Notes from the visit to the toy retailer.

They want a folding camera quadcopter for beginners, to sell at the cheap end of the shelf, 200,000 a year. Buyers are teenagers and parents who carry it in a bag, fly it in the garden and watch the live picture on a phone.

**What it must do**
- Fold without tools to fit a bag pocket of 150 x 120 x 65 mm.
- Weigh no more than 150 g ready to fly.
- Run at 3.7 V, with 13 W in hover, for 0.19 h on a charge.
- Lift at least 1.5 times its own weight on a fresh charge, so that a learner can stop a fall.
- Look anywhere from straight ahead to straight down. The user may set this before take-off.
- Let the user change the battery in the field without tools, and recharge it overnight from an ordinary Micro USB lead.
- Stop all rotors at one press on the aircraft, even if the software has hung.

**How it will be treated**
- Flown indoors and in calm, dry weather, 0 to 40 °C. No rain.
- Landed hard. Take four times its weight, caught on two feet.
- Flown into walls and hedges. A knock should not end its life, and a parent should be able to replace a broken propeller at the kitchen table with one small hand tool.

**Who makes it**
A toy maker with its own plastics, assembly and packing halls. Around it are the usual subcontractors for sheet metal, castings, turned and formed small parts, springs, rubber, printed circuits, finishing and tooling, and traders for motor parts, cells, cameras, connectors and fasteners.

The handset, phone app and wall charger are separate jobs.

---

Axes: x toward the nose, y to the left, z up from the feet.

**What the brief turns into**

- Energy: 13 W x 0.19 h = 2.47 Wh.
- Lift: I design for 113 g. Each rotor carries 0.113 x 9.81 / 4 = 0.28 N in hover. I aim for 1.9 times that, 0.53 N, at full power.
- Landing: 4 x 0.113 x 9.81 / 2 = 2.2 N on one foot.
- Volume: anything used once per rotor is needed 800,000 times a year, so small loose pieces are expensive.

**Design decisions**

1. **Large rotors, 112 mm across.** Ideal hover power varies inversely with rotor diameter, so 76 mm rotors would need about 1.5 times as much. The motors stand 178 mm apart in front, 172 mm behind and 133.5 mm along. Rotor tips clear each other by 21 mm fore and aft, and the body by about 8 mm. A rigid frame would measure about 290 x 245 mm, so the arms must fold.

2. **Two storeys of arms.** The hinges on one flank are 54 mm apart, but an arm is 76 mm long. On one level, arms laid end to end would have to stop within 27 mm of their hinges, motors included, and arms laid side by side would widen the package. I therefore put the front arms 21.5 mm higher than the rear ones. Both pairs turn 114° about upright posts and pass each other along the flanks. The rear pair folds first. Stowed, the rear blades end 0.85 mm below the front beams.

3. **Hinged blades.** A rigid propeller laid along a folded front arm would stretch the package to about 180 mm. Each blade instead turns on its own screw, 5.5 mm from the rotor axis, and lies back along the arm. In flight it straightens itself: 0.6 g x 26 mm x (1,037 rad/s)² = 17 N. It can also swing away when it hits something. The screw has a hexagon socket, so one key changes a blade.

4. **Direct-drive brushless motors.** Geared brushed motors are cheaper, but they add four gear pairs and brushes that wear. At 3,500 rpm/V a motor gives 60 / (2π x 3,500) = 2.7 mN m per ampere. Full power needs an estimated 5.6 mN m at 9,900 rpm, about 2.2 A with losses. The driver limits each motor to 2.4 A and the plugs carry 2.5 A. The shaft is 2 mm, in two ball bearings with centres 5.3 mm apart.

5. **Arm catches moulded into the roof.** A ball and spring in each hinge would add eight loose pieces. Instead, four tongues hang from the top shell, 9 mm wide and 1.0 mm thick at the tip. Each carries a rib that drops into notches in the arm's eye. At both stops the notch keeps the tongue bent by 0.25 mm. At an estimated 7.5 N/mm and a radius of 4.2 mm this presses the arm on its stop with 8 N mm, against 5.6 N mm of motor reaction at full power and 2.4 x 2.7 = 6.5 N mm at the current limit. That holds for a new catch; creep of the bent tongue is not yet counted. A knock in the folding direction frees the catch at an estimated 0.07 N m, or 0.9 N at the motor.

6. **Hinge posts that close the body.** The arm's eye turns on a 5.3 mm post with 0.1 mm of play. A screw from below passes up the post into the top shell, so the same screw joins the shells and keeps the arm on. A hard landing puts 2.2 N x 77 mm = 170 N mm on the hinge. If the hollow post took it all, with a section modulus of 13 mm³, it would see 13 MPa, or 17 MPa at the 150 g limit. ABS yields at about 40 MPa, so the plain section holds; the notch at its foot is left out.

7. **Arms as closed boxes.** An arm is a channel with walls of 1.0 mm, 2.0 mm at the root, open below, so it leaves a simple mould. A cover with the landing leg closes it. Ribs in the arm's sides stand in notches of the cover and stiffen the box against twist. Three wires run inside to a plug that passes two windows of at least 6.4 x 3.3 mm ready crimped.

8. **A pack that slides out at the tail.** A 500 mAh cell stores 1.85 Wh and hovers for 0.14 h, too little. A 750 mAh cell stores 2.78 Wh, of which the target uses 89 %. It measures 45 x 25 x 7 mm and sits in a case of 75 x 28 x 12 mm with its charger and protection. Charging inside the aircraft would need another opening in the body. With the charger in the pack, a spare can charge while the other flies. A moulded latch frees at about 6 N.

9. **One board over the pack.** The main board, 65 x 29 x 1 mm, carries flight control, radio and all four motor drivers. A switch that carried the 10 A peak would be bulky. The push switch only toggles a hardware latch, which opens the main transistor without any firmware.

10. **Camera tilted by hand.** A servo would add mass and cost for a view that can be set before take-off. The housing turns 90° on 3 mm stub axles, with two rubber rings for friction. Its ribbon has 24 mm of slack, and the tilt draws 12 mm. The video board lies in the vented belly.

**Making 200,000 a year**

- Shells, belly, arms, covers, button, camera housing and battery case: injection-moulded ABS, with walls mostly about 1 mm thick and draft on most upright faces. Most pull straight; the top shell needs a slide for its tail window.
- Lenses and light strip: moulded PC. Blades: moulded PA6. Motor bases: glass-filled nylon, which holds the bearings more stiffly than ABS.
- Bell tops: die-cast aluminium, because 800,000 milled ones would cost too much. Spigot, flange and bore are then turned in one chucking, so ring and magnet run true.
- Main and battery boards: etched FR4, with their parts placed and soldered by machine. The foam over the pressure sensor is die-cut.
- Flux rings: turned from thin steel tube. Shafts and blade screws: cold headed; shafts are also hardened and ground.
- Bought: stators, magnets, bearings, clips, spring washers, cell, camera, video board, connectors, switch, pressure sensor, thermistor, nose light, rubber rings and 40 self-tapping screws in two lengths.

**Putting it together**

1. Bond the bearings and stator to each motor base. Build and balance the bell, slide it in over its spring washer and fit the clip.
2. Pass the motor's plug through both windows of its arm, set the motor in place, lay the wires and screw on the cover.
3. Put the contact block in the lower shell, screw the main board over it, and add the nose lens and light.
4. Fit the video board and camera to the belly and close it.
5. Set the arms on their posts and connect the plugs.
6. Add the button, lower the top shell with its strip and tail lens, and drive six screws from below.
7. Fit the blades, matching one pip to one and two to two.
8. Tape the cell into the battery case, set the charger board on the base and weld the two together. Slide in the pack.

For service, the six shell screws release the roof and then the arms.

**Checked against the brief**

- Folded size: met with the rotor guards off, 134 x 105 x 56 mm with the blades laid back, without tools. Whether the guards fit in the pocket beside it must still be checked: laid flat on the folded aircraft, all four have about 65 - 56 = 9 mm of depth.
- Mass: not shown ready to fly. The design figure is 113 g, but adding up the mouldings at these walls suggests nearer 130 g without rotor guards, which leaves 150 - 130 = 20 g for them. To be weighed with them.
- 3.7 V, 13 W, 0.19 h: missed as the parts add up. At 130 g hover would take about 16 W and the cell would last 0.17 h. At 113 g the cell is large enough on paper, which is still to be tested. Mass is therefore the first thing to test. Before release the aircraft must lose 130 - 113 = 17 g, plus whatever its rotor guards add, or the buyer must agree to more power and a larger cell.
- Lift: estimated 1.9 times the weight, or 1.65 at 130 g. It falls to 1.5 at 113 x 1.9 / 1.5 = 143 g, so guards and a larger cell may together add 13 g to the 130 g. To be tested with the guards on.
- View: met, 0 to 90°. Live picture: provided for, to be tested.
- Battery change: met, the pack slides out by hand once its latch is pressed with about 6 N. Overnight charge: met on paper, 0.75 Ah / 0.25 A = 3 h plus the final taper.
- One-press stop: missed, because the button cannot be reached safely. The latch is meant to work without the firmware, which is to be tested with the firmware halted. The rotors have no guards, and a hand that reaches for the button passes tips running at up to 0.056 m x 1,037 rad/s = 58 m/s. Each rotor needs a guard before the aircraft is sold, with which it must still weigh and lift as asked. The guards must come off by hand for the bag, because two fixed rings side by side would take at least 2 x 112 = 224 mm. Still to be worked out are the ring's gap to the tips, its stiffness, and a mount on the arm that holds in a knock and lets go by hand. The model does not yet include the guards, the mass saving or a larger cell: it still has bare rotors, the parts that add up to nearer 130 g and the 750 mAh cell.
- Hard landing: to be tested. The hinge post's plain section holds by calculation; the notch at its foot, the eye, the screws and the joint between arm and cover must still be calculated. Crash knocks: to be tested.
- Propeller change with one tool: met, each blade hangs on one screw that a 1.5 mm hexagon key undoes.
- 0 to 40 °C, dry: charging is allowed from 0 to 45 °C; flight to be tested. Nothing is sealed.
- Cheap at 200,000 a year: processes suit the volume; not costed.

**Trade-offs, and what they leave open**

- Hinge play lets a motor move 0.1 / 7.5 x 76 = 1 mm up or down. Stowed blades may therefore touch the front arms. Before release the two storeys need a gap wider than 0.85 mm that covers the play of both arms and of the blades on their screws, or all these joints need less play.
- The catches will weaken as they wear in and the ABS creeps. I don't accept this yet: a worn catch must still press with more than 6.5 N mm. The loss must be worked out, and the tongues made thicker or bent further at the stops if it is too great.
- The charging socket is covered while the pack is in the aircraft.

design.py (build123d, millimetres) builds the pieces and their assembly, and ends with product, the parts list, where each made piece names the folder of its shop programs. Its other words: bodies: what moves as one, the first standing still; joins: how the copies of a body hold; joints: a tree, each at 0 in the pose drawn; after: joints that move first; holds_by: the pair that keeps a setting, or hand, or load; flexible: thin and springy; stops: copies that meet at the end of a range; followers: pushed along until they touch; cables: drawn only; order: each copy with the way it comes from, and how far; show: about six seconds of the product at work; comes_out: pulls right out; limbs: a latch, tab or flap that bends as part of its piece; yearly: how many are made in a year; spec: the ratings, loads, sizes and flows of such a product; drives: what moves each axis; balances: it walks, flies, swims or balances. Part 1 of 3:

FILE: design.py
"""Folding brushless camera quadcopter. x toward the nose, y to the left, z up, the feet on z = 0."""
import math
from functools import cache

from build123d import *


# ---- Body. Plans are half outlines (x, y, corner radius) at the seam, from nose to tail.
WALL = 1.1
DRAFT = 1.0
SHUT_DRAFT = 3                              # edges of windows at which the mould's halves shut on each other
GATE_SINK = 0.6                             # a gate lies this far behind a face that fits or slides
COVE_R, RIB_R = 0.55, 0.3                   # inside corners between walls, and at the roots of ribs
FRONT_SEAM, SIDE_SEAM, REAR_SEAM = 47.7, 49.9, 24.5
SEAM_TABS = [(x, side) for x in (4.5, 10) for side in (1, -1)]
SEAM_STEPS = (15, 14, -5, -9.6)             # x where the seam climbs to the roof's edge, and where it falls to the rear shoulder
WAIST, FLANK = 19.5, 19.4                   # half width of the top shell and of the lower shell
HOOD = [(80, 0, 50), (76, 15, 2.5), (64.8, 25.2, 2.5), (24.2, 28.6, 1.8)]
HULL = HOOD + [(15.2, WAIST, 0.6), (-23, WAIST, 25), (-50, 10.5, 0)]
DECK = HOOD + [(11, 15.3, 0)]
HIP = [(-11.6, 17.2, 0), (-20.5, 28.4, 1.5), (-34.6, 28.4, 1.5), (-48, 12, 0)]
CROWN = [                                   # x, height in the middle, y and height of the crease, slope of the facet beside it
    (-52, 43.4, 9.6, 42.9, 0.55), (-40, 49.5, 11.4, 48.9, 0.6), (-27, 53, 13, 52.2, 0.62), (-12, 54.6, 14.1, 53.6, 0.54),
    (4, 55.3, 14.7, 54.4, 0.42), (20, 55.6, 15, 54.6, 0.34), (36, 55.5, 15, 54.5, 0.31), (52, 54.8, 15, 53.9, 0.28),
    (67, 53.5, 14.9, 52.8, 0.26), (82, 51.3, 14.5, 50.8, 0.25)]
HIP_TOP, HIP_EDGE = 31.6, 28                # the rear shoulders rise inward from this height at this y
HIP_SLOPES = [(-50, 0.17), (-37, 0.38), (-24, 0.54), (-10, 0.64)]
TAIL_TOP, TAIL_KNEE, TAIL_FOOT = (-41.2, 48.5), (-44, 33.5), (-41.4, 12.5)
TAIL_SEAM_X = -44.2
KEEL_Z, BELLY_SEAM, BELLY_Z = 12.5, 21.5, 11.5
KEEL_NOTCH = (4, 2)                         # length and height of the slant at the keel's front end
BELLY_REAR, BELLY_FRONT = -4.2, 39.8
DECK_Z, DECK_STEP_Z, DECK_STEP = 35.5, 44.3, 0.35
HOOD_LIP = 0.3
CHIN = [(44.5, DECK_Z), (50, DECK_Z), (66, 40), (82, 41.5)]
EDGE_R, SOFT_R = 0.8, 0.5
TAIL_FLAT, TAIL_BEVEL = [(7.2, 0, 50), (5.9, 12.2, 1.5), (-20, 11, 0)], 32     # half of the flat (up, across, radius) that a bevel of this angle leaves round the tail's window
HIP_BLEND = 2
TAIL_PAD = (-39.3, 17.3)
GROOVE_X, GROOVE_PITCH, GROOVE_DEPTH = -25.4, 1.8, 0.25
BUTTON_X, BUTTON_D = 14.5, 8.8
STRIP_X, STRIP_L, STRIP_W = -6.8, 22.5, 4.8
SEAT_Z = 52.8                               # flat seat inside the top shell for button and strip
TAIL_LENS_Z, TAIL_LENS_W, TAIL_LENS_H = 41.2, 14.2, 5.4
NOSE_LENS_X, NOSE_LENS_W, NOSE_LENS_Z = 74.2, 18, 45.3
NOSE_SCREW = (60, 16)

# ---- Screws: 1.4 self-tappers in moulded bosses
SCREW_D, PILOT_D, CLEAR_D, HEAD_HOLE_D, BOSS_D = 1.4, 1.1, 1.6, 2.9, 3.2
SHORT, LONG = 4, 5
SEAT = 1.0                                  # plastic under a screw's head
SPIGOT = 1.0                                # the top shell's bosses enter the posts this far
SPIGOT_PLAY, SHELL_FLOAT = 0.08, 0.3        # room where a spigot locates the shells, and at all other spigots, screws and heads between them

# ---- Arms. An arm's own frame: the hinge on the z axis, x toward the motor, the underside on z = 0.
FRONT_HINGE, FRONT_Z, FRONT_HEADING = (29.8, 22.5), 35.5, 66.5
REAR_HINGE, REAR_Z, REAR_HEADING = (-24.2, 22.5), 14, 118
FOLD = 114
ARM_L, CRANK = 76, 7.5
ARM_WALL, ROOT_WALL = 1.0, 2.0              # the root's sides bear on the stops
ROOT_Z0, ROOT_Z1, ROOT_W = 2.7, 10.2, 9.6
EYE_R, POST_D, EYE_PLAY = 4.6, 5.3, 0.1     # the post at its top; play across and along it
NECK_ANGLES = (140, 310)                    # where the neck leaves the eye
BEAM_W, BEAM_H, BEAM_R = (10.8, 9.6), (11.5, 7.9), 1.9   # at the root and at the pod
CHEVRON = [(18.5, 1), (13, 7.5), (16, 14)]
RAMP = (19, 23.5)
POD_D, POD_H, POD_DROP = 19.5, 8.2, 1.5     # the pod hangs a little below the beam
PIP_D, PIP_H, PIP_PITCH = 1.4, 0.25, 2.6
POD_DECK = (3.4, 4.4)
COVER_T, COVER_PLAY = 1.0, 0.15
COVER_GATE_Y = CRANK + POD_D / 2 - ARM_WALL - COVER_PLAY - GATE_SINK
COVER_SCREWS = [(13.5, ROOT_Z0), (36, 0), (59, 0)]
COVER_KEYS, KEY = (26.5, 31.5, 41.5, 47.5, 53.5), 1.0
CUP_H = 1.3
LEG_FOOT, LEG_OUT = 5, 4
DETENT_ANGLE, DETENT_DEPTH, CAM_H = 152, 0.75, 2        # the notched cam is the foot of the eye
DETENT_FLANK, PRELOAD = 45, 0.25            # at either stop the notch's flank keeps the tongue bent this far
TONGUE_W, TONGUE_T, TONGUE_Z = 9, (1.0, 1.8), (ROOT_Z0 + 0.2, 18)     # at its tip and where its taper ends
TONGUE_ROOT, TONGUE_R, TONGUE_EDGE = 17, 0.8, 0.4       # height of its root, the radius round the root and that along its edges
WIRE_ANGLE, WIRE_R, WIRE_D = 50, 4.1, 0.7
PLUG_WAY = (6.4, 3.3)                       # windows that pass the motor's plug

# ---- Motor, size 1503, in the pod's frame
BELL_D, BELL_Z0, BELL_Z1 = 18.5, 8.5, 15.3
RING_BORE, RING_EDGE = 17.5, 0.1            # bore
FLANGE_T = 0.8
WINDOWS, WINDOW_R, WINDOW_EDGE = (60, 120, 240, 300), (3.4, 7.6), 0.25
PIVOT_R, PIVOT_BOSS_D, PIVOT_BOSS_H = 5.5, 4.4, 0.5
BELL_HUB_D, BELL_TOP = 3.6, BELL_Z1 + PIVOT_BOSS_H
STATOR_D, STATOR_Z, STATOR_H, TEETH = 15.4, 9.2, 3, 9
TUBE_D, AIR_GAP = 7, 0.2
MAGNET_Z = (8.8, 12.9)
SHAFT_D, SHAFT_Z, SHAFT_HEAD_D = 2, (3.1, BELL_TOP + 0.4), 2.8
JOURNAL_D, SHAFT_PRESS_D = 1.99, 2.02       # in the bearings and in the bell
GLUE_GAP = 0.01                             # a side, round spigot and magnet; twice that at bearings and stator
BEARING_D, BEARING_H = 5, 2.5               # MR52ZZ
BALL_CIRCLE, BALL_D = 3.4, 0.8
WASHER_D, WASHER_T, WASHER_FREE, WASHER_FITTED = 4, 0.06, 0.55, 0.35      # curved spring washer, 1 N as fitted
CLIP_T, GROOVE_D = 0.4, 1.5
BASE_D, MOTOR_SCREW_R = 16.6, 6
BASE_GATE_Y = BASE_D / 2 - GATE_SINK
BEARING_ZS = (POD_DECK[1], STATOR_Z + STATOR_H - BEARING_H)
HUB_Z = STATOR_Z + STATOR_H + WASHER_FITTED

# ---- Blades
HUB_D, HUB_H, HUB_PLAY = 6.4, 3.7, 0.2
COLLAR_D, COLLAR_H = 7.8, 0.2
SHOULDER_D, HEAD_D, HEAD_H = 2.8, 5.4, 1.2
THREAD_D, THREAD_PITCH, THREAD_L = 2, 0.4, 2.5
RELIEF_D, RELIEF_H = 2.2, 0.45              # cored in the bell, for the run-out of the screw's thread
BLADE = [                                   # radius, leading and trailing edge, height of the leading edge, pitch angle, thickness
    (1.5, 2.2, -2.2, 2.6, 4, 1.5), (6.4, 5.2, -4.2, 3.2, 10, 1.3), (11.3, 7.3, -6.4, 3.9, 15, 1.15), (16.2, 7.7, -7.4, 4.4, 17, 1.05),
    (21.1, 7.5, -7.6, 4.6, 17, 1.0), (26, 7.0, -7.3, 4.6, 16, 0.95), (30.9, 6.3, -6.8, 4.6, 15, 0.9), (35.8, 5.4, -6.0, 4.5, 14, 0.9),
    (40.7, 4.5, -5.0, 4.4, 13, 0.85), (45.6, 3.5, -3.8, 4.3, 12, 0.8), (50.5, 2.4, -2.5, 4.2, 11, 0.8)]
BLADE_EDGE, CAMBER = 0.5, 0.03
BLADE_SWING = (-131, 125.5)                 # back and forward from straight out, until it meets the other hub

PACK_X, PACK_HALF, PACK_Z, PACK_WALL = (-44.8, 30.5), 14, (BELLY_SEAM, 33.3), 1.0
PACK_KEY, PACK_BAND = 1.8, (0.7, 3)         # chamfers along the top, which let the pack in one way up only; facet on its end
PACK_LEAD_IN, SILL_LEAD_IN = 0.7, 0.5
CELL, CELL_X = (45, 25, 7), -43             # taped under the case's roof, with room below for the latch and for 1 of swelling
CELL_Z = PACK_Z[1] - PACK_WALL - CELL[2]
THERMISTOR, THERMISTOR_AT = (6, 3.5, 0.5), (CELL_X + CELL[0] - 5, -6)
PACK_GATE_Y, PACK_GATE_W = -12.2, 1.4       # case and base are gated at the nose, opposite a pocket in the tunnel's end wall
LATCH_W, LATCH_NECK, LATCH_T, LATCH_SLIT, LATCH_ROOT = 23, 13.6, 1.3, 1.0, -26
LATCH_PAD, LATCH_BARB, LATCH_LIFT = (8.8, 3.5), 1.0, 5
SCOOP_X, SCOOP_W = -34.8, 15                # room for a fingertip behind the pad
PACK_BOARD_X, PACK_BOARD_HALF, PACK_BOARD_Z, PACK_BOARD_T = (11.2, 29.2), 12.4, 24.7, 0.8
USB_Y, LAMP_Y, CONTACT_Y, CONTACT_PITCH, CONTACT_W = -6.5, 10.6, 4, 4, 8
CELL_PADS, SOCKET_TAILS, SUPPLY_PADS = ([(x, CONTACT_Y + y) for y in (-CONTACT_PITCH / 2, CONTACT_PITCH / 2)] for x in (20.8, 26.4, 36.2))
THERMISTOR_PADS, THERMISTOR_HOLE_D = [(PACK_BOARD_X[0] + 1.3, THERMISTOR_AT[1] + y) for y in (-0.8, 0.8)], 0.5
PACK_POST_HOLE_D = 1.4
TUNNEL_HALF, TUNNEL_Z, TUNNEL_X = PACK_HALF + 0.2, PACK_Z[1] + 0.2, (-37, PACK_X[1] + 0.2)
TUNNEL_END = [(TUNNEL_X[0] - 0.5, REAR_SEAM - 1), (TUNNEL_X[0] + 0.5, 40)]      # its rear hoop ends on this leaning line (x, z)
TUNNEL_GAPS = [(-19.5, -8.5), (-2.5, 13)]
TUNNEL_VENTS = [(-28.5, 10, 22), (19.5, 6.5, 17)]      # middle, length, width
CONTACT_BACK, CONTACT_FLANGE, CONTACT_FLOAT = TUNNEL_X[1] + 3.8, 1.2, 0.3       # the block floats in the tunnel's end wall
BLADE_Z = 2.3                               # middle of the contacts, over the battery board

# ---- Main board
BOARD_X, BOARD_HALF, BOARD_Z, BOARD_T = (-27, 38.2), 14.5, 37, 1.0
BOARD_TOP = BOARD_Z + BOARD_T
BOARD_SCREWS = [(x, y) for x in (-5.5, 16) for y in (11.5, -11.5)]
BOARD_HOLE_D = 1.7
TAIL_D = 1.0                                # the battery's leads, bared, and the tails of its socket
MOTOR_SOCKETS = [(33.3, -10.7), (33.3, 10.7), (-22.8, 10.7), (-22.8, -10.7)]
MOTOR_PITCH, MOTOR_SOCKET, MOTOR_PLUG_TOP = 1.5, (5.8, 4.45, 4.5), 6                 # Molex Pico-SPOX
VIDEO_SOCKET, LIGHT_SOCKET = (33.3, -3.8), (26.5, 0)
SOCKET_H, PLUG_TOP, PIN_PITCH, PIN_ROW, PIN_HOLE_D = 4.2, 5.4, 1.25, -0.45, 0.5     # Molex PicoBlade
SWITCH_H, PLUNGER_D, PLUNGER_TOP, BUTTON_TRAVEL = 3.5, 3.5, 7, 0.25
BUTTON_FLOAT = 0.5                          # over the button's flange, so that the shell never holds the switch down
BAROMETER = (1, -9.5)
FOAM_W, FOAM_T, FOAM_R = 6, 3, 1
ANTENNA, ANTENNA_D = (-24, 0), 0.8

# ---- Belly and camera
BELLY_SCREWS = [(x, y) for x in (1, 32.5) for y in (16.2, -16.2)]
BELLY_PEGS = [(17, 16.6), (17, -16.6)]
VIDEO_X, VIDEO_L, VIDEO_W, VIDEO_Z = -18, 30, 22, 15.8
VIDEO_LEAD_Y = -6.5
VENTS = [(VIDEO_X, 2, 8.5), (15.5, 3, 10.5)]       # middle, columns, length of the slots
VIDEO_SCREWS = [(VIDEO_X - 12.5, 8.5), (VIDEO_X + 12.5, -8.5)]
CAMERA_X, CAMERA_W, CAMERA_H, CAMERA_DEPTH, CAMERA_DRAFT = 55, 18, 14, (9, 6.5), 2
CAMERA_WALL = 1.2
CAMERA_TILT, CAMERA_STOP = 90, 6.3           # the stop rib stands this far before the axle
AXLE_D, CORD = 3, 1
CHEEK_Y, CHEEK_T = 11, 3.2

UP, DOWN = (Align.CENTER, Align.CENTER, Align.MIN), (Align.CENTER, Align.CENTER, Align.MAX)


def tan(degrees):
    return math.tan(math.radians(degrees))


def polar(r, degrees):
    return r * math.cos(math.radians(degrees)), r * math.sin(math.radians(degrees))


def turned(corners, degrees, to=(0, 0)):
    c, s = polar(1, degrees)
    return [(to[0] + x * c - y * s, to[1] + x * s + y * c, *r) for x, y, *r in corners]


def both_sides(half):
    return half + [(x, -y, r) for x, y, r in reversed(half) if y]


def oblong(x0, x1, y0, y1, r=0):
    return [(x1, y0, r), (x1, y1, r), (x0, y1, r), (x0, y0, r)]


def outline(corners, z=0, inset=0):
    """A closed wire through corners (x, y, radius), moved inward by inset."""
    spots = [Vector(c[0], c[1], z) for c in corners]
    hand = math.copysign(1, sum((a.cross(b)).Z for a, b in zip(spots, spots[1:] + spots[:1])))
    bends = []
    for k, corner in enumerate(corners):
        come, go = (spots[k] - spots[k - 1]).normalized(), (spots[(k + 1) % len(spots)] - spots[k]).normalized()
        turn = math.atan2(come.cross(go).Z, come.dot(go))
        left = Vector(0, 0, 1).cross(come + go).normalized()
        tip = spots[k] + left * (hand * inset / math.cos(turn / 2))
        r = max(corner[2] - inset * hand * math.copysign(1, turn), 0.2) if len(corner) > 2 and corner[2] else 0
        run = r * math.tan(abs(turn) / 2)
        bends.append((tip - come * run, tip + left * math.copysign(r / math.cos(turn / 2) - r, turn), tip + go * run, r))
    edges = []
    for (start, middle, end, r), following in zip(bends, bends[1:] + bends[:1]):
        if r:
            edges.append(Edge.make_three_point_arc(start, middle, end))
        if (following[0] - end).length > 1e-6:
            edges.append(Edge.make_line(end, following[0]))
    return Wire(edges)


def tapered(corners, z0, z1, draft=DRAFT, true_at=None, inset=0):
    """A drafted extrusion that has its outline at z0 (or true_at) and narrows toward z1."""
    lean = math.copysign(1, z1 - z0) * tan(draft)
    start = z0 if true_at is None else true_at
    return Solid.make_loft([outline(corners, z, inset + (z - start) * lean) for z in sorted((z0, z1))], ruled=True)


def pin(at, d, z0, z1, draft=0.6):
    """A round boss or core pin, d across at z0, that narrows toward z1."""
    place = Plane((at[0], at[1], z0), z_dir=(0, 0, z1 - z0))
    height = abs(z1 - z0)
    return Solid.make_cone(d / 2, d / 2 - height * tan(draft), height, place) if draft else Solid.make_cylinder(d / 2, height, place)


def across(profile, inset=0, y=(-60, 60)):
    """A side profile (x, z), extruded across the body."""
    return Solid.extrude(Plane.XZ.offset(-y[0]) * Face(outline(profile, 0, inset)), (0, y[1] - y[0], 0))


def gable(out=0):
    """All that lies under the pack's two top chamfers, moved outward."""
    ridge = PACK_HALF + PACK_Z[1] - PACK_KEY + out * math.sqrt(2)
    return Solid.extrude(Plane.YZ.offset(-100) * Face(outline([(ridge + 10, -10), (0, ridge), (-ridge - 10, -10)])), (200, 0, 0))


def creases(part, where, inward=True):
    """The edges at which a part's faces turn inward, or outward, by more than 30 degrees; where picks them by their middles."""
    normals = {}
    for face in part.faces():
        for edge in face.edges():
            if where(edge @ 0.5):
                normals.setdefault(edge, []).append(face.normal_at(edge @ 0.5))
    return [edge for edge, (a, *b) in normals.items() if b and a.get_angle(b[0]) > 30 and (a.cross(b[0]).dot(edge % 0.5) < 0) == inward]


def coved(room, where, r=COVE_R):
    """A room with its ridges rounded, so that the walls round it meet in a radius."""
    return room.solid().fillet(r, creases(room, where, inward=False))


def near(at, spots, reach):
    """True within reach of one of the spots, seen from above."""
    return any(math.hypot(at.X - x, at.Y - y) < reach for x, y, *_ in spots)


def blunt(corners, r):
    """The outline with no radius under r."""
    return [(x, y, max(radius, r) if radius else 0) for x, y, radius in corners]


def pips(count, x, y, z):
    """A row of pips on a face that lies at z."""
    return [pin((x, y + (n - (count - 1) / 2) * PIP_PITCH), PIP_D + 0.2, z - 0.5, z + PIP_H, 10) for n in range(count)]


def bow(start, middle, end):
    return Edge.make_bezier(start, middle * 2 - (start + end) / 2, end)


def pair(x, y):
    return [(x, y), (x, -y)]


# The four corners in the order front right, front left, rear left, rear right: hinge, height, heading, hand of the arm.
CORNERS = [((x, side * y), z, side * heading, hand) for (x, y), z, heading, side, hand in (
    (FRONT_HINGE, FRONT_Z, FRONT_HEADING, -1, 1), (FRONT_HINGE, FRONT_Z, FRONT_HEADING, 1, -1),
    (REAR_HINGE, REAR_Z, REAR_HEADING, 1, 1), (REAR_HINGE, REAR_Z, REAR_HEADING, -1, -1))]
POST_TOPS = [z + ROOT_Z1 + EYE_PLAY / 2 for _, z, *_ in CORNERS]


def at_corner(k, corners):
    """An outline in the frame of arm A, laid at corner k of the body."""
    hinge, _, heading, hand = CORNERS[k]
    return turned([(x, hand * y, *r) for x, y, *r in corners], heading, hinge)


# ---------------------------------------------------------------- top shell
def roof(inset, facets):
    """The shallow arch of the crown, or the two flat facets that cut it off at the creases."""
    sections = []
    for x, top, y, z, slope in CROWN:
        top, z = (height - inset * (0.9 + 0.62 * slope) for height in (top, z))
        eaves = z - (32 - y) * slope
        if facets:
            marks = [(x, -32, eaves), (x, -5, z + (y - 5) * slope), (x, 5, z + (y - 5) * slope), (x, 32, eaves)]
            line = Edge.make_spline(marks, [(0, 1, slope)] * 2 + [(0, 1, -slope)] * 2, parameters=[-32, -5, 5, 32], scale=False)
        else:
            line = bow(*[Vector(x, a, top - (top - z) * (a / y) ** 2) for a in (-32, 0, 32)])
        sections.append(Wire([line, *Wire.make_polygon([line @ 1, (x, 32, 10), (x, -32, 10), line @ 0], close=False).edges()]))
    return Solid.make_loft(sections)


def hip(inset, side, low):
    """A rear shoulder under its twisted roof."""
    with BuildPart() as shoulder:
        add(Solid.make_loft([Wire.make_polygon([(x, side * y, z) for y, z in (
            (8, HIP_TOP - inset * 1.2 + (HIP_EDGE - 8) * slope), (31, HIP_TOP - inset * 1.2 + (HIP_EDGE - 31) * slope), (31, 10), (8, 10))]) for x, slope in HIP_SLOPES]))
        add(tapered(blunt(both_sides(HIP), 2.2 * inset), low, 48, 3, REAR_SEAM, inset), mode=Mode.INTERSECT)
        if inset in (0, WALL):
            top = max(shoulder.faces(), key=lambda f: f.normal_at().Z)
            fillet([e for e in top.edges() if max(abs(v.Y) for v in e.vertices()) > WAIST + 1], COVE_R if inset else SOFT_R)
    return shoulder.part


TAIL_LEAN = math.degrees(math.atan2(TAIL_TOP[0] - TAIL_KNEE[0], TAIL_TOP[1] - TAIL_KNEE[1]))
TAIL_FACE = Plane((TAIL_KNEE[0] + (TAIL_LENS_Z - TAIL_KNEE[1]) * tan(TAIL_LEAN), 0, TAIL_LENS_Z), x_dir=(0, 1, 0), z_dir=(1, 0, -tan(TAIL_LEAN)))


@cache
def top_skin(inset=0):
    """The top shell as a solid, or the room at inset under its skin."""
    low = REAR_Z + ROOT_Z0 - inset
    tail = [(100, 0), (100, 70), (TAIL_KNEE[0] + (70 - TAIL_KNEE[1]) * tan(TAIL_LEAN), 70), TAIL_KNEE, (2 * TAIL_SEAM_X - TAIL_KNEE[0], 2 * REAR_SEAM - TAIL_KNEE[1]), (-45, 0)]
    with BuildPart() as skin:
        add(tapered(both_sides(HULL), low, 64, true_at=FRONT_SEAM, inset=inset))
        add(roof(inset, facets=True), mode=Mode.INTERSECT)
        if inset in (0, WALL):
            fillet([e for e in skin.edges() if e.bounding_box().min.Z > 38 and e.bounding_box().max.X > inset - 49 and is_rim(e, skin.part)], COVE_R if inset else EDGE_R)
        add(roof(inset, facets=False), mode=Mode.INTERSECT)
        add(across(tail, inset), mode=Mode.INTERSECT)
        if inset in (0, WALL):
            fillet([e for e in skin.edges() if e.bounding_box().min.X > NOSE_LENS_X - inset and e.bounding_box().min.Z > FRONT_SEAM and is_rim(e, skin.part)], SOFT_R)
        add(TAIL_FACE.offset(inset / polar(1, TAIL_BEVEL)[0]) * tapered(turned(both_sides(TAIL_FLAT), 90), -0.5, 130, TAIL_BEVEL - 90, 0), mode=Mode.INTERSECT)
        add([hip(inset, side, low) & across(tail, inset) for side in (1, -1)])
        if not inset:                       # the shoulders blend into the flanks
            level = skin.edges().filter_by(lambda e: e.length > 2 and all(HIP_TOP + 3.5 < v.Z < TAIL_LENS_Z - 2 for v in e.vertices()))
            fillet([e for e in level if TAIL_FLAT[1][1] < abs((e @ 0.5).Y) < WAIST + 0.4], HIP_BLEND)
    return skin.part


def is_rim(edge, solid):
    """True for an edge between a wall and the roof."""
    ups = sorted(f.normal_at(edge @ 0.5).Z for f in solid.faces() if any(edge.is_same(e) for e in f.edges()))
    return ups[0] < 0.2 and ups[-1] > 0.6


def under_seam():
    return across([(-90, -40), (120, -40), (120, FRONT_SEAM), *zip(SEAM_STEPS, (FRONT_SEAM, SIDE_SEAM, SIDE_SEAM, REAR_SEAM)), (-90, REAR_SEAM)], y=(-80, 80))


def pack_mouth():
    return tapered(oblong(-90, TUNNEL_X[0], -TUNNEL_HALF, TUNNEL_HALF), REAR_SEAM - 2, TUNNEL_Z, SHUT_DRAFT, TUNNEL_Z - PACK_KEY, 0.1) & gable(0.2)


def tail_window(out=2):
    return Solid.extrude(TAIL_FACE.offset(WALL + 0.1) * Face(outline(oblong(-TAIL_LENS_W / 2, TAIL_LENS_W / 2, -TAIL_LENS_H / 2, TAIL_LENS_H / 2, 0.4))), (-out - WALL, 0, 0))


def vee(aside=0, r=0.5, reach=1.2):
    """The detent's rib or notch; it points at the hinge from the x axis."""
    crest = EYE_R - DETENT_DEPTH
    apex = crest + r - r / polar(1, DETENT_FLANK)[0]
    half = (crest + reach - apex) / tan(DETENT_FLANK)
    return [(apex, aside, r), (crest + reach, aside - half, 0), (crest + reach, aside + half, 0)]


def at_detent(k, corners):
    """An outline whose x axis points from the hinge to the tongue, laid at corner k of the body."""
    return at_corner(k, turned(corners, DETENT_ANGLE))


def tongue(k):
    """A tapered spring, drawn unbent. A front one is rooted on the roof, a rear one on a web to the screw boss.."""
    tip, top, root = (CORNERS[k][1] + z for z in (*TONGUE_Z, TONGUE_ROOT))
    back, lean = EYE_R + 0.15 + TONGUE_T[0], (top - tip) * tan(0.55)
    sections = [at_detent(k, oblong(back + grow - t, back + grow, -TONGUE_W / 2 - grow, TONGUE_W / 2 + grow, TONGUE_EDGE)) for t, grow in zip(TONGUE_T, (0, lean))]
    with BuildPart() as spring:
        add(Solid.make_loft([outline(section, z) for section, z in zip(sections, (tip, top))], ruled=True))
        add(tapered(sections[1], top, 57, -0.55))
        if root < HIP_TOP:
            add(tapered(at_detent(k, oblong(1, EYE_R, -1, 1)), root, 57, -0.55))
            fillet(creases(spring.part, lambda at: True), TONGUE_R)
    return spring.part


def tongue_rib(k):
    """Bears on a notch's flank in the arm's eye, and runs out in the radius at the tongue's root.."""
    hinge, z, *_ = CORNERS[k]
    tip = z + TONGUE_Z[0]
    lead_in = pin(hinge, 2 * (EYE_R - DETENT_DEPTH + 0.6), tip - 0.1, tip + 0.6, 45)       # lets the rib ride on to the cam as the shells close
    return tapered(at_detent(k, vee()), tip, z + TONGUE_ROOT + RIB_R, -0.55) - lead_in


POSTS = [(*hinge, top) for (hinge, *_), top in zip(CORNERS, POST_TOPS)] + [(*at, POST_TOPS[0]) for at in pair(*NOSE_SCREW)]
SHELL_SCREWS = [(x, y, top - SPIGOT) for x, y, top in POSTS]


def grooves():
    """Three upright grooves in each rear shoulder."""
    y, lean = HIP[1][1] - tan(3), tan(3) * (39 - REAR_SEAM)
    return [Solid.make_loft([outline(oblong(x - w, x + w, *sorted((side * floor, side * 31))), z) for z, w, floor in ((REAR_SEAM + 1, 0.27, y - GROOVE_DEPTH), (40, 0.42, y - GROOVE_DEPTH - lean))], ruled=True)
            for side in (1, -1) for x in (GROOVE_X - GROOVE_PITCH, GROOVE_X, GROOVE_X + GROOVE_PITCH)]


def make_top_shell():
    with BuildPart() as inside:             # bosses, crossed ribs that brace them and keep the arms' eyes down, tongues and seats
        for x, y, z in SHELL_SCREWS:
            boss = pin((x, y), BOSS_D, z, 57, -0.6)
            add(boss.chamfer(0.3, None, [boss.edges().filter_by(GeomType.CIRCLE).sort_by(Axis.Z)[0]]))
        add([tapered(turned(oblong(-3.4, 3.4, -0.5, 0.5, 0.4), angle, (x, y)), top, 57, -0.55) for x, y, top in POSTS[:4] for angle in (45, 135)])
        add([tongue(k) for k in range(4)])
        for side in (1, -1):                # the rear tongues join the wall above the shoulders
            add(tapered(oblong(REAR_HINGE[0] - TONGUE_W / 2, REAR_HINGE[0] + TONGUE_W / 2, *sorted((side * (WAIST - 2), side * WAIST))), HIP_TOP + 4, 57, -0.55))
        add(tapered(oblong(STRIP_X - STRIP_L / 2 - 1.8, STRIP_X + STRIP_L / 2 + 1.8, -4.2, 4.2, 2), SEAT_Z, 57, -3))
        add(pin((BUTTON_X, 0), BUTTON_D + 2.8, SEAT_Z, 57, -3))
        add([pin((x, y), PILOT_D, z, z + LONG - SEAT + 0.6, 0) for x, y, z in SHELL_SCREWS], mode=Mode.SUBTRACT)
        add(top_skin(WALL / 2), mode=Mode.INTERSECT)
    with BuildPart() as shell:
        add(top_skin())
        add([top_skin(WALL), under_seam(), pack_mouth()], mode=Mode.SUBTRACT)
        add(inside.part)
        fillet(creases(shell.part, lambda at: at.Z > SEAT_Z - 2 and (near(at, [(STRIP_X, 0), (BUTTON_X, 0)], STRIP_L / 2 + 2.5) or near(at, POSTS[4:], BOSS_D))), RIB_R)
        front_roots = creases(shell.part, lambda at: at.Z > FRONT_SEAM and near(at, POSTS[:2], EYE_R + 3) and abs(at.Y) < FRONT_HINGE[1] - EYE_R + 1.2)
        fillet(front_roots, TONGUE_R)
        add([tongue_rib(k) for k in range(4)])
        add([tail_window(), *grooves()], mode=Mode.SUBTRACT)
        with BuildSketch(Plane.XY.offset(SEAT_Z - 1)):
            with Locations((BUTTON_X, 0)):
                Circle(BUTTON_D / 2)
            with Locations((STRIP_X, 0)):
                SlotOverall(STRIP_L, STRIP_W)
        extrude(amount=6, mode=Mode.SUBTRACT)
    return shell.part


BUTTON_Z = SEAT_Z - BUTTON_FLOAT


def make_button():
    """On its own axis, z = 0 on top of its flange."""
    top, foot = CROWN[5][1] - BUTTON_Z, BOARD_TOP + PLUNGER_TOP - 2 - BUTTON_Z
    with BuildPart() as button:
        add(pin((0, 0), BUTTON_D - 0.5, 0, top))
        fillet(button.edges().sort_by(Axis.Z)[-1], 0.4)
        Cylinder(BUTTON_D / 2 + 0.9, 1.1, align=DOWN)
        add(pin((0, 0), PLUNGER_D + 2.2, foot, -0.5, -0.6))     # hollow stem, whose step rests on the switch's plunger
        add([pin((0, 0), PLUNGER_D + 0.25, foot, foot + 2), pin((0, 0), PLUNGER_D - 0.9, foot, top - 1.2)], mode=Mode.SUBTRACT)
        with BuildSketch(Plane.XY.offset(top)):
            Circle(2.9)
            Circle(2.4, mode=Mode.SUBTRACT)
            with Locations((2.6, 0)):
                Rectangle(2, 2, mode=Mode.SUBTRACT)
            with Locations((1.4, 0)):
                Rectangle(3, 0.5)
        extrude(amount=-0.2, mode=Mode.SUBTRACT)
    return button.part


def strip_hollow():
    return tapered(oblong(STRIP_X - STRIP_L / 2 + 1.3, STRIP_X + STRIP_L / 2 - 1.3, -1.2, 1.2, 1.1), SEAT_Z - 1, SEAT_Z + 0.2, 3)


def make_light_strip():
    """In the body's frame, flush with the crown."""
    with BuildPart() as strip:
        with BuildSketch(Plane.XY.offset(SEAT_Z)):
            with Locations((STRIP_X, 0)):
                SlotOverall(STRIP_L - 0.2, STRIP_W - 0.2)
        extrude(amount=4)
        add(roof(0.15, facets=False), mode=Mode.INTERSECT)
        add(tapered(oblong(STRIP_X - STRIP_L / 2 - 1.5, STRIP_X + STRIP_L / 2 + 1.5, -3.9, 3.9, 2), SEAT_Z - 1, SEAT_Z))
        add(strip_hollow(), mode=Mode.SUBTRACT)
    return strip.part


def make_tail_lens():
    """z = 0 on the tail's face, z inward."""
    with BuildPart() as lens:
        with BuildSketch(Plane.XY.offset(0.25)):
            RectangleRounded(TAIL_LENS_W - 0.3, TAIL_LENS_H - 0.6, 0.4)
        extrude(amount=WALL - 0.25)
        with BuildSketch(Plane.XY.offset(WALL)):
            RectangleRounded(TAIL_LENS_W + 3, TAIL_LENS_H + 2, 1)
        extrude(amount=1)
        with BuildSketch(Plane.XZ):         # a barrel face spreads the LED's light
            with BuildLine():
                arc = ThreePointArc((-5.5, WALL + 1), (0, WALL + 1.7), (5.5, WALL + 1))
                Line(arc @ 1, arc @ 0)
            make_face()
        extrude(amount=TAIL_LENS_H / 2 - 0.4, both=True)
    return lens.part


# ---------------------------------------------------------------- arms
ROOT_IN, ROOT_OUT = CRANK - ROOT_W / 2, CRANK + ROOT_W / 2
ROOT_END = RAMP[0] + 3


def neck(angle, y, r):
    """The corner at which the eye's tangent at that angle meets the side of the root."""
    c, s = polar(1, angle)
    return (EYE_R - y * s) / c, y, r


def root_plan(end=ROOT_END):
    a, b = NECK_ANGLES
    eye = [(*polar(EYE_R / polar(1, (b - a) / 4)[0], a + (b - a) * part), EYE_R) for part in (0.25, 0.75)]
    return [(end, ROOT_IN, 0), (end, ROOT_OUT, 0), neck(a, ROOT_OUT, 3), *eye, neck(b, ROOT_IN, 7)]


def beam_plan(start):
    half = [(ARM_L - 2.5, 8.6, 0), (ARM_L - 10, BEAM_W[1] / 2, 8), (start, BEAM_W[0] / 2, 0)]
    return [(x, CRANK + y, r) for x, y, r in both_sides(half)]


def under_arm(lift=0):
    return across([(-30, -50), (120, -50), (120, lift - POD_DROP), (ARM_L - 8, lift - POD_DROP), (ARM_L - 13, lift), (RAMP[1] + lift / 3, lift), (RAMP[0] + lift / 3, ROOT_Z0 + lift), (-30, ROOT_Z0 + lift)])


def over_beam(drop=0):
    slope = (BEAM_H[1] - BEAM_H[0]) / (ARM_L - POD_D / 2 - CHEVRON[1][0])
    return across([(0, 20), *[(x, BEAM_H[0] - drop + (x - CHEVRON[1][0]) * slope) for x in (0, 90)], (90, 20)])


def root_room(inset, top):
    """The channel between the root's thick sides, up to the eye."""
    channel = tapered(root_plan(ROOT_END + 5), -2, top, true_at=ROOT_Z0, inset=inset + ROOT_WALL - ARM_WALL)
    return channel - tapered(turned(oblong(-12, POST_D / 2 + inset + 0.1, -12, 12), WIRE_ANGLE), 12, -4)


def arm_room(inset):
    """The wire channel and the space under the pod's deck."""
    with BuildPart() as room:
        add(tapered(beam_plan(ROOT_END), -3, 12, true_at=0, inset=inset))
        add(over_beam(inset), mode=Mode.SUBTRACT)
        add(pin((ARM_L, CRANK), POD_D - 2 * (ARM_WALL - inset) - 0.2, POD_DECK[0] + ARM_WALL - inset, 13, 0.6), mode=Mode.SUBTRACT)
        add(root_room(inset, ROOT_Z1 - inset))
        add(pin((ARM_L, CRANK), POD_D - 2 * inset, -POD_DROP - 0.5, POD_DECK[0] + ARM_WALL - inset, DRAFT))
    return room.part


def lead_slot():
    """The motor's plug goes down through the pod's deck."""
    length, width = PLUG_WAY
    return tapered(oblong(ARM_L - 12, ARM_L - 7.7 + width, CRANK - length / 2, CRANK + length / 2, 0.4), 0, BEAM_H[1] - ARM_WALL, 0.55, POD_DECK[1])


def lead_window(start=-0.4, play=(0, 0)):
    """The plan of the window through which the plug comes up beside the eye, or of the fin that stands in it."""
    length, width = PLUG_WAY
    return turned(oblong(WIRE_R + start, WIRE_R - 0.4 + length - play[0], play[1] - width / 2, width / 2 - play[1], 0.4), WIRE_ANGLE)


def eye_bore():
    return pin((0, 0), POST_D + EYE_PLAY + 2 * (ROOT_Z1 - ROOT_Z0 + 1) * tan(0.55), ROOT_Z0 - 1, ROOT_Z1 + 1, 0.55)


def keys(play=0):
    """Ribs in the arm's sides, or their notches in the cover: they close the channel into a box against twisting.."""
    ribs = []
    for x in COVER_KEYS:
        wall = (BEAM_W[0] + (BEAM_W[1] - BEAM_W[0]) * (x - CHEVRON[1][0]) / (ARM_L - POD_D / 2 - CHEVRON[1][0])) / 2 - ARM_WALL
        ribs += [oblong(x - KEY / 2 - play, x + KEY / 2 + play, *sorted(CRANK + side * y for y in (wall - KEY - play, wall + 0.1))) for side in (1, -1)]
    return [tapered(rib, -play, BEAM_H[0], -0.55) - over_beam(ARM_WALL - 0.1) for rib in ribs]


def eye_relief():
    """Above its cam the eye is cut back, so that the tongue bends over its whole length."""
    r = EYE_R - DETENT_DEPTH - 0.15
    ends = [turned([(r, side * 20, 0)], DETENT_ANGLE + angle)[0] for side, angle in ((1, FOLD), (-1, 0))]
    kept = [(*polar(r / polar(1, FOLD / 2)[0], DETENT_ANGLE + FOLD / 2), r), *ends]
    return pin((0, 0), 2 * EYE_R + 5, ROOT_Z0 + CAM_H, ROOT_Z1 + 1, 0) - tapered(kept, ROOT_Z0 + CAM_H - 1, ROOT_Z1 + 2, 0.55)


MOTOR_SCREWS = [polar(MOTOR_SCREW_R, a) for a in (0, 120, 240)]
POD_SCREWS = [(ARM_L + x, CRANK + y) for x, y in MOTOR_SCREWS[::2]]     # these two also hold the cover and its leg


@cache
def plain_arm():
    with BuildPart() as beam:
        add(tapered(beam_plan(CHEVRON[1][0] - 3), -3, 13, true_at=0))
        add(over_beam(), mode=Mode.SUBTRACT)
        fillet([e for e in beam.faces().sort_by(Axis.Z)[-1].edges() if e.bounding_box().size.X > 0.5], BEAM_R)
        chevron = [*CHEVRON, (90, 24), (90, -9)]
        add(tapered(chevron, -4, ROOT_Z1 - 0.3, 2, ROOT_Z1 - 0.3) + tapered(chevron, ROOT_Z1 - 0.3, 13, 35), mode=Mode.INTERSECT)
    with BuildPart() as arm:
        add(tapered(root_plan(), ROOT_Z0 - 0.5, ROOT_Z1, true_at=ROOT_Z0))
        fillet(arm.faces().sort_by(Axis.Z)[-1].edges(), 0.4)
        add(beam.part)
        add(pin((ARM_L, CRANK), POD_D, -POD_DROP - 0.5, POD_H, DRAFT))
        add(under_arm(), mode=Mode.SUBTRACT)
        fillet([e for e in arm.faces().sort_by(Axis.Z)[0].edges() if e.bounding_box().size.X > 0.5], SOFT_R)
        add([coved(arm_room(ARM_WALL), lambda at: at.Z > 0), eye_bore(), lead_slot()], mode=Mode.SUBTRACT)
        # Seat of the motor
        add(pin((ARM_L, CRANK), BASE_D + 0.3, POD_H + 1, POD_DECK[1], DRAFT), mode=Mode.SUBTRACT)
        with Locations((ARM_L, CRANK, POD_DECK[1])):
            Hole(2.7)
            with Locations(*MOTOR_SCREWS):
                Hole(CLEAR_D / 2)
        # Bosses and rests for the cover
        for x, z in COVER_SCREWS:
            add(pin((x, CRANK), BOSS_D - 0.2, z + CUP_H + SEAT, ROOT_Z1 - 0.5, -0.6) - over_beam(0.5))
            add(pin((x, CRANK), PILOT_D, z + CUP_H + SEAT, z + CUP_H + SHORT + 0.6, 0), mode=Mode.SUBTRACT)
        add(keys())
        fillet(creases(arm.part, lambda at: any(abs(at.X - x) < KEY for x in COVER_KEYS)), RIB_R)
        bosses = [(x, CRANK) for x, _ in COVER_SCREWS]
        fillet(creases(arm.part, lambda at: near(at, bosses, BOSS_D / 2 + 0.1) and not near(at, bosses, PILOT_D) and at.Z < ROOT_Z1 - 0.5), RIB_R)
        for angle in (90, 150):
            add(tapered(turned(oblong(7.4, 9.1, -0.45, 0.45), angle, (ARM_L, CRANK)), COVER_T - POD_DROP, POD_DECK[0] + 0.3, -0.6))
        add([tapered(lead_window(), ROOT_Z1 - ARM_WALL - 0.5, ROOT_Z1 + 1, 0), eye_relief()], mode=Mode.SUBTRACT)
        # Notches for the open and the folded arm lie aside of the rib, which so presses the arm on its stop against the motor's torque.
        for angle, way in ((0, -1), (FOLD, 1)):
            add(tapered(turned(vee(way * PRELOAD / tan(DETENT_FLANK)), DETENT_ANGLE + angle), ROOT_Z0 - 0.5, ROOT_Z0 + CAM_H + 0.5, -0.55, TONGUE_Z[0]), mode=Mode.SUBTRACT)
    return arm.part


def marked_arm(count):
    with BuildPart() as arm:
        add(plain_arm())
        add(pips(count, ARM_L - POD_D / 2 - 3, CRANK, BEAM_H[1] + 0.2))
    return arm.part


def make_arm_a():
    return marked_arm(1)


def make_arm_b():
    return mirror(marked_arm(2), Plane.XZ)


def leg_rows(length):
    """The leg at the cover and at the foot: its middle, width, corner radius, z. Its top stands clear of the outer motor screw."""
    wide = LEG_FOOT + 0.14 * length
    x = ARM_L + min(0, MOTOR_SCREW_R - HEAD_HOLE_D / 2 - 0.25 - wide / 2)
    return [(x, CRANK + LEG_OUT - (wide - LEG_FOOT) / 2 + 0.02 * length, wide, wide / 3, -POD_DROP), (ARM_L, CRANK + LEG_OUT, LEG_FOOT, LEG_FOOT / 3, -length)]


def leg(length, inset=0):
    return Solid.make_loft([outline(oblong(x - w / 2, x + w / 2, y - w / 2, y + w / 2, r), z + inset * (1 if z < -POD_DROP else 1.5), inset) for x, y, w, r, z in leg_rows(length)], ruled=True)


def head_holes():
    return [pin((x, CRANK), HEAD_HOLE_D, z - 1, z + CUP_H, DRAFT) for x, z in COVER_SCREWS] + [pin(at, HEAD_HOLE_D, POD_DECK[0] - SEAT, -POD_DROP - 0.5, -0.55) for at in POD_SCREWS]


@cache
def arm_cover(length):
    """The plate that closes the arm from below, with the leg."""
    gap = ARM_WALL + COVER_PLAY
    with BuildPart() as cover:
        add(tapered(beam_plan(ROOT_END), -3, 5, true_at=0, inset=gap))
        add(root_room(gap, 5))
        fillet(creases(cover.part, lambda at: at.X < ROOT_END + 2 and 0 < at.Z < ROOT_Z0, inward=False), COVE_R - COVER_PLAY)
        add(pin((ARM_L, CRANK), POD_D - 2 * gap, -POD_DROP - 0.5, 5, DRAFT))
        add(tapered(oblong(ARM_L - 6, ARM_L + 6, COVER_GATE_Y, CRANK + POD_D), 5, -POD_DROP - 1, true_at=-POD_DROP), mode=Mode.SUBTRACT)     # a flat for the gate's vestige
        add(under_arm(COVER_T), mode=Mode.INTERSECT)
        add([under_arm(), *keys(COVER_PLAY)], mode=Mode.SUBTRACT)
        add(leg(length))
        fillet(cover.faces().sort_by(Axis.Z)[0].edges(), 0.7)
        add(leg(length, COVER_T), mode=Mode.SUBTRACT)
        for x, z in COVER_SCREWS:
            add(pin((x, CRANK), HEAD_HOLE_D + 2.1, z + 0.5, z + CUP_H + SEAT, 2))
            add(pin((x, CRANK), CLEAR_D, z, z + 4, 0), mode=Mode.SUBTRACT)
        # A fin fills the plug's window and keeps the leads close to the eye, clear of the shell
        add(tapered(lead_window(0.45, (0.2, 0.7)), ROOT_Z0 + 0.5, ROOT_Z1 - 0.1, 0.55, ROOT_Z1))
        # Two bosses and the ribs between them bear on the pod's deck and take the leg's leverage
        add([pin(at, HEAD_HOLE_D + 2.1, 0.5 - POD_DROP, POD_DECK[0]) for at in POD_SCREWS])
        for rib in (oblong(MOTOR_SCREW_R / 2 - 0.5, MOTOR_SCREW_R / 2 + 0.6, -4, 4), oblong(MOTOR_SCREW_R / 2, 7.8, -0.55, 0.55)):
            add(tapered(turned(rib, -60, (ARM_L, CRANK)), 0.5 - POD_DROP, POD_DECK[0], 0.55))
        add([*head_holes(), *[pin(at, CLEAR_D, 0, POD_H, 0) for at in POD_SCREWS]], mode=Mode.SUBTRACT)
    return cover.part


def make_front_cover_a():
    return arm_cover(FRONT_Z)


def make_front_cover_b():
    return mirror(arm_cover(FRONT_Z), Plane.XZ)


def make_rear_cover_a():
    return arm_cover(REAR_Z)


def make_rear_cover_b():
    return mirror(arm_cover(REAR_Z), Plane.XZ)


# ---------------------------------------------------------------- lower shell
def lower_profile():
    return [TAIL_FOOT, (BELLY_REAR - KEEL_NOTCH[0], KEEL_Z), (BELLY_REAR - 0.5, KEEL_Z + KEEL_NOTCH[1]), (BELLY_REAR - 0.2, BELLY_SEAM), (BELLY_FRONT, BELLY_SEAM), *CHIN,
            (CHIN[-1][0], 60), (TAIL_SEAM_X, 60), (TAIL_SEAM_X, REAR_SEAM)]


@cache
def lower_skin(inset=0):
    """The lower shell as a solid, or the room at inset under its skin."""
    top = SIDE_SEAM + 1 + inset
    with BuildPart() as skin:
        add(tapered(oblong(-18, CHIN[1][0] - 1, -FLANK, FLANK), top, 5, true_at=SIDE_SEAM, inset=inset))
        add(tapered(both_sides(DECK), top, DECK_STEP_Z + inset, 2, FRONT_SEAM, inset + HOOD_LIP))
        add(tapered(blunt(both_sides(DECK), 3 * inset), DECK_STEP_Z + 1.5, DECK_Z + (inset or -0.5), 4, DECK_STEP_Z, inset + HOOD_LIP + DECK_STEP + 0.15))
        add(tapered(blunt(both_sides(HIP), 2.5 * inset), REAR_SEAM + 0.5 + inset, 5, 3, REAR_SEAM, inset))
        add(across(lower_profile(), inset), mode=Mode.INTERSECT)
    return skin.part

def tunnel(wall=0):
    """The battery's tunnel, open below and at the tail, or its outside."""
    bore = tapered(oblong(-90, TUNNEL_X[1], -TUNNEL_HALF, TUNNEL_HALF), 0, TUNNEL_Z + wall, 0.55, TUNNEL_Z, -wall) & gable(0.2 + wall)
    return bore if wall else coved(bore, lambda at: at.Z > 0 and at.X > -80)


def gate_pocket(wall=0):
    """Room in the tunnel's end wall for the vestiges of the pack's gates, or the pad behind it."""
    half = PACK_GATE_W / 2 + 0.7 + wall
    return tapered(oblong(TUNNEL_X[1] - 1, TUNNEL_X[1] + GATE_SINK + 0.1, PACK_GATE_Y - half, PACK_GATE_Y + half, 0.3), BELLY_SEAM - 1, PACK_SEAM + 1.5 + wall, DRAFT, PACK_SEAM, -wall)


def tunnel_gaps():
    """Between the hoops that carry the board, only a kerb guides the pack."""
    return [tapered(oblong(x0, x1, -TUNNEL_HALF - WALL - 0.3, TUNNEL_HALF + WALL + 0.3), REAR_SEAM + 0.5, TUNNEL_Z + 3, -SHUT_DRAFT) for x0, x1 in TUNNEL_GAPS]


def pocket(k):
    """All that the root sweeps: one end is the stop of the open arm, the other that of the folded arm."""
    z = CORNERS[k][1]
    folded = turned([(*polar(EYE_R, NECK_ANGLES[1]), 0), neck(NECK_ANGLES[1], ROOT_IN, 7), (24, ROOT_IN, 0)], -FOLD)
    plan = [(0, 0, 0), (2, ROOT_OUT, 0), (24, ROOT_OUT, 0), (*polar(40, 10 - FOLD / 2), 0), *folded[::-1]]
    return tapered(at_corner(k, plan), z + ROOT_Z0 - 0.2, FRONT_SEAM + 2 if k < 2 else REAR_SEAM + 1, -SHUT_DRAFT, z + ROOT_Z0)


def spigot_seats():
    """The front hinge posts are slotted across the body and locate the top shell along it, as the tabs in the flanks do across it. The other four leave room for shrinkage."""
    close, wide = (BOSS_D + SPIGOT_PLAY) / 2, (BOSS_D + SHELL_FLOAT) / 2
    return [tapered(oblong(x - close, x + close, y - wide, y + wide, close), z, z + SPIGOT + 1, -0.6) if (x, abs(y)) == FRONT_HINGE else pin((x, y), 2 * wide, z, z + SPIGOT + 1, -0.6)
            for x, y, z in SHELL_SCREWS]


def screw_wells():
    return [pin((x, y), HEAD_HOLE_D + 0.1, z - SEAT - 0.01, z - 16, -0.55).moved(Pos(0, 0, 0.01)) for x, y, z in SHELL_SCREWS]


def belly_pilots():
    return [pin(at, PILOT_D, BELLY_SEAM, BELLY_SEAM + LONG - SEAT + 0.6, 0) for at in BELLY_SCREWS]


def contact_slot():
    return tapered(oblong(TUNNEL_X[1] - 5.5, CONTACT_BACK + 0.1, CONTACT_Y - CONTACT_W / 2 - CONTACT_FLOAT, CONTACT_Y + CONTACT_W / 2 + CONTACT_FLOAT), PACK_BOARD_Z + PACK_BOARD_T, BOARD_Z, -SHUT_DRAFT)


def nose_window():
    return tapered(oblong(72, 90, -NOSE_LENS_W / 2, NOSE_LENS_W / 2), NOSE_LENS_Z, FRONT_SEAM + 1, -SHUT_DRAFT)


def axle_seat():
    """The bore of the camera's axle with the groove of its friction ring, on both sides."""
    with BuildPart() as seat:
        with Locations(Location((CAMERA_X, 0, BELLY_SEAM), (90, 0, 0))):
            Cylinder(AXLE_D / 2 + 0.2, 2 * CHEEK_Y + 6)
            with Locations((0, 0, CHEEK_Y), (0, 0, -CHEEK_Y)):
                Cylinder(AXLE_D / 2 + 0.82 * CORD, 1.3 * CORD)
    return seat.part


def collars():
    """The arms' eyes stand on them."""
    return [pin((x, y), 7.8 if x > 0 else 6.8, z + ROOT_Z0 - EYE_PLAY / 2, z - 2, -0.6) for (x, y), z, *_ in CORNERS]


def rear_footing(k):
    """Crossed ribs tie a rear collar to floor and walls."""
    hinge = CORNERS[k][0]
    with BuildPart() as footing:
        add([pin(hinge, 18, KEEL_Z - 1, KEEL_Z + WALL, 0), collars()[k]])
        add([tapered(turned(oblong(-7.5, 7.5, -0.5, 0.5), angle, hinge), REAR_Z + ROOT_Z0 - 0.4, KEEL_Z, -0.55) for angle in (0, 90)])
        fillet(creases(footing.part, lambda at: at.Z < REAR_Z + ROOT_Z0 - 0.5), RIB_R)
    return footing.part


def lower_room():
    """The inside of the lower shell, round its tunnel, ribs and front collars."""
    with BuildPart() as room:
        add(lower_skin(WALL))
        add([tunnel(WALL), *collars()[:2]], mode=Mode.SUBTRACT)
        for x, side in SEAM_TABS:           # ribs in the flanks, which carry the tabs
            add(tapered(oblong(x - 0.6, x + 0.6, *sorted((side * (FLANK - WALL - 1.1), side * FLANK))), SIDE_SEAM + 5, BELLY_SEAM, -0.55, SIDE_SEAM), mode=Mode.SUBTRACT)
        for y in (CONTACT_Y - CONTACT_W / 2 + 0.2, CONTACT_Y + CONTACT_W / 2 - 0.2):      # two ribs carry the contact block and take the pack's push
            rib = tapered(oblong(TUNNEL_X[1] + 0.5, 50, y - 0.5, y + 0.5), PACK_BOARD_TOP + 2 * BLADE_Z + 1, BELLY_SEAM, -0.55)
            add(rib - tapered(oblong(TUNNEL_X[1], CONTACT_BACK + 0.1, y - 2, y + 2), PACK_BOARD_TOP, BOARD_Z, -0.6), mode=Mode.SUBTRACT)
    under_block = lambda at: TUNNEL_X[1] < at.X < CONTACT_BACK + 0.5 and abs(at.Z - PACK_BOARD_TOP) < 0.1
    return coved(room.part, lambda at: at.Z < (DECK_STEP_Z if at.X > 0 else REAR_SEAM) and not under_block(at))


def make_lower_shell():
    with BuildPart() as inside:             # posts, ribs and bosses
        for x, y, top in POSTS:
            post = pin((x, y), POST_D, top, KEEL_Z if x < 0 else DECK_Z, -0.55)
            add(post.chamfer(0.3, None, [post.edges().filter_by(GeomType.CIRCLE).sort_by(Axis.Z)[-1]]))
        add(spigot_seats(), mode=Mode.SUBTRACT)
        add([*collars()[:2], rear_footing(2), rear_footing(3), gate_pocket(WALL)])
        for k, corner in enumerate(CORNERS):        # a rib backs the wall that stops the open arm
            add(tapered(at_corner(k, oblong(4, 12, ROOT_OUT - 0.2, ROOT_OUT + 1.4)), POST_TOPS[k] - 0.3, corner[1] - 2, -0.55) - pocket(k))
        for x, y in BELLY_SCREWS:
            add(tapered(oblong(x - 1.6, x + 1.6, *sorted((math.copysign(14.8, y), math.copysign(20, y)))), BELLY_SEAM, BELLY_SEAM + LONG + 0.7))
        add(lower_skin(WALL / 2), mode=Mode.INTERSECT)
    with BuildPart() as shell:
        add(lower_skin())
        fillet(creases(shell.part, lambda at: DECK_Z - 1 < at.Z < DECK_Z + 0.1), COVE_R)      # under the deck that carries the front arms
        add(under_seam(), mode=Mode.INTERSECT)
        add(lower_room(), mode=Mode.SUBTRACT)
        add(tunnel(WALL) & across([*TUNNEL_END, (50, 40), (50, REAR_SEAM - 1)]))
        add([*map(pocket, range(4)), *tunnel_gaps()], mode=Mode.SUBTRACT)
        add(inside.part)
        add([tapered(oblong(x - 2, x + 2, y - 1.5, y + 1.5, 0.6), KEEL_Z + 0.5, KEEL_Z - 1.2, 5) for x, y in pair(*TAIL_PAD)])
        add([pin(at, BOSS_D, BOARD_Z, TUNNEL_Z + 0.5, -1) for at in BOARD_SCREWS])
        for x, side in SEAM_TABS:           # tabs that locate the top shell
            add(tapered(oblong(x - 0.6, x + 0.6, *sorted((side * (FLANK - WALL - 1.1), side * (FLANK - WALL - 0.1)))), SIDE_SEAM, SIDE_SEAM + 1, 3))
        for side in (1, -1):                # lugs for the camera's axle, and the T rib that stops its tilt
            add(tapered(oblong(CAMERA_X - 4, CAMERA_X + 4, side * CHEEK_Y - CHEEK_T / 2, side * CHEEK_Y + CHEEK_T / 2), BELLY_SEAM, 39, -0.55) - lower_skin(WALL / 2))
        stop = both_sides([(CAMERA_X + CAMERA_STOP + x, y, 0) for x, y in ((4.2, 0.55), (1.1, 0.55), (1.1, 4), (0.05, 4))])
        add(tapered(stop, BELLY_SEAM + CAMERA_H / 2 - CAMERA_STOP * tan(CAMERA_DRAFT) + 0.03, 40, -0.55) - lower_skin(WALL / 2))
        fillet(creases(shell.part, lambda at: near(at, POSTS[4:], POST_D / 2 + 0.5) and DECK_Z + 2 < at.Z < CHIN[-1][1]), COVE_R)
        fillet(creases(shell.part, lambda at: at.X > CAMERA_X - 5 and abs(at.Y) < CHEEK_Y + CHEEK_T and at.Z < CHIN[-1][1] - 1), RIB_R)
        add([tunnel(), gate_pocket(), contact_slot(), nose_window(), axle_seat(), *screw_wells()], mode=Mode.SUBTRACT)
        add([pin((x, y), SCREW_D + SHELL_FLOAT, z - 2, z + 1, 0) for x, y, z in SHELL_SCREWS], mode=Mode.SUBTRACT)
        add([pin(at, PILOT_D, TUNNEL_Z - 1, BOARD_Z + 1, 0) for at in BOARD_SCREWS], mode=Mode.SUBTRACT)
        add(belly_pilots(), mode=Mode.SUBTRACT)
        add([pin(at, 1.6, BELLY_SEAM - 1, BELLY_SEAM + 2, 0) for at in BELLY_PEGS], mode=Mode.SUBTRACT)
        with BuildSketch(Plane.XY.offset(TUNNEL_Z - 0.5)):      # vents in the tunnel's roof
            for x, length, width in TUNNEL_VENTS:
                with Locations((x, 0)):
                    RectangleRounded(length, width, 2)
        extrude(amount=2.5, mode=Mode.SUBTRACT)
        with BuildSketch(Plane.XY.offset(BELLY_SEAM - 0.5)):    # way for the video lead
            with Locations((35.6, VIDEO_LEAD_Y)):
                RectangleRounded(5, 8, 1)
        extrude(amount=2.5, mode=Mode.SUBTRACT)
    return shell.part


def make_nose_lens():
    """In the body's frame: it fills the notch in the nose, and its flange lies inside the wall."""
    with BuildPart() as lens:
        add(tapered(both_sides(DECK), FRONT_SEAM - 0.05, NOSE_LENS_Z, 2, FRONT_SEAM, HOOD_LIP))
        add(tapered(oblong(NOSE_LENS_X + 0.8, 90, -NOSE_LENS_W / 2 + 0.05, NOSE_LENS_W / 2 - 0.05), NOSE_LENS_Z, FRONT_SEAM, -SHUT_DRAFT), mode=Mode.INTERSECT)
        add(tapered(oblong(NOSE_LENS_X, NOSE_LENS_X + 1.2, -NOSE_LENS_W / 2 - 1.5, NOSE_LENS_W / 2 + 1.5), FRONT_SEAM - 0.05, NOSE_LENS_Z))
    return lens.part


# ---------------------------------------------------------------- belly and camera
RAIL_Y = PACK_HALF


def belly_skin(inset=0):
    half = FLANK - (SIDE_SEAM - BELLY_SEAM) * tan(DRAFT)
    plan = both_sides([(45, half, 0), (BELLY_REAR, half, 0 if inset else SOFT_R), (BELLY_REAR, RAIL_Y, 0), (-50, RAIL_Y, 0)])
    profile = [(TAIL_FOOT[0] + 0.2, BELLY_Z), (BELLY_FRONT - 2.2, BELLY_Z), (BELLY_FRONT + 2.2, 2 * BELLY_SEAM - BELLY_Z), (TAIL_FOOT[0] - 3, 2 * BELLY_SEAM - BELLY_Z)]
    scoop = tapered(oblong(-60, SCOOP_X, -SCOOP_W / 2, SCOOP_W / 2, 3), 8, BELLY_SEAM + 3, 3, BELLY_SEAM, -inset)
    return (tapered(plan, BELLY_SEAM + inset, 8, DRAFT, BELLY_SEAM, inset) & across(profile, inset)) - scoop


BELLY_TAIL_X = TAIL_FOOT[0] - 1.4           # outside of the tail wall at its rim


def belly_wells():
    return [pin(at, HEAD_HOLE_D, BELLY_SEAM - SEAT, BELLY_Z - 1, -0.55) for at in BELLY_SCREWS]


def sill_lead_in():
    x, z = BELLY_TAIL_X + SILL_LEAD_IN, BELLY_SEAM
    return across([(x + 1, z + 1), (x - 1, z - 1), (-70, z - 1), (-70, z + 1)])
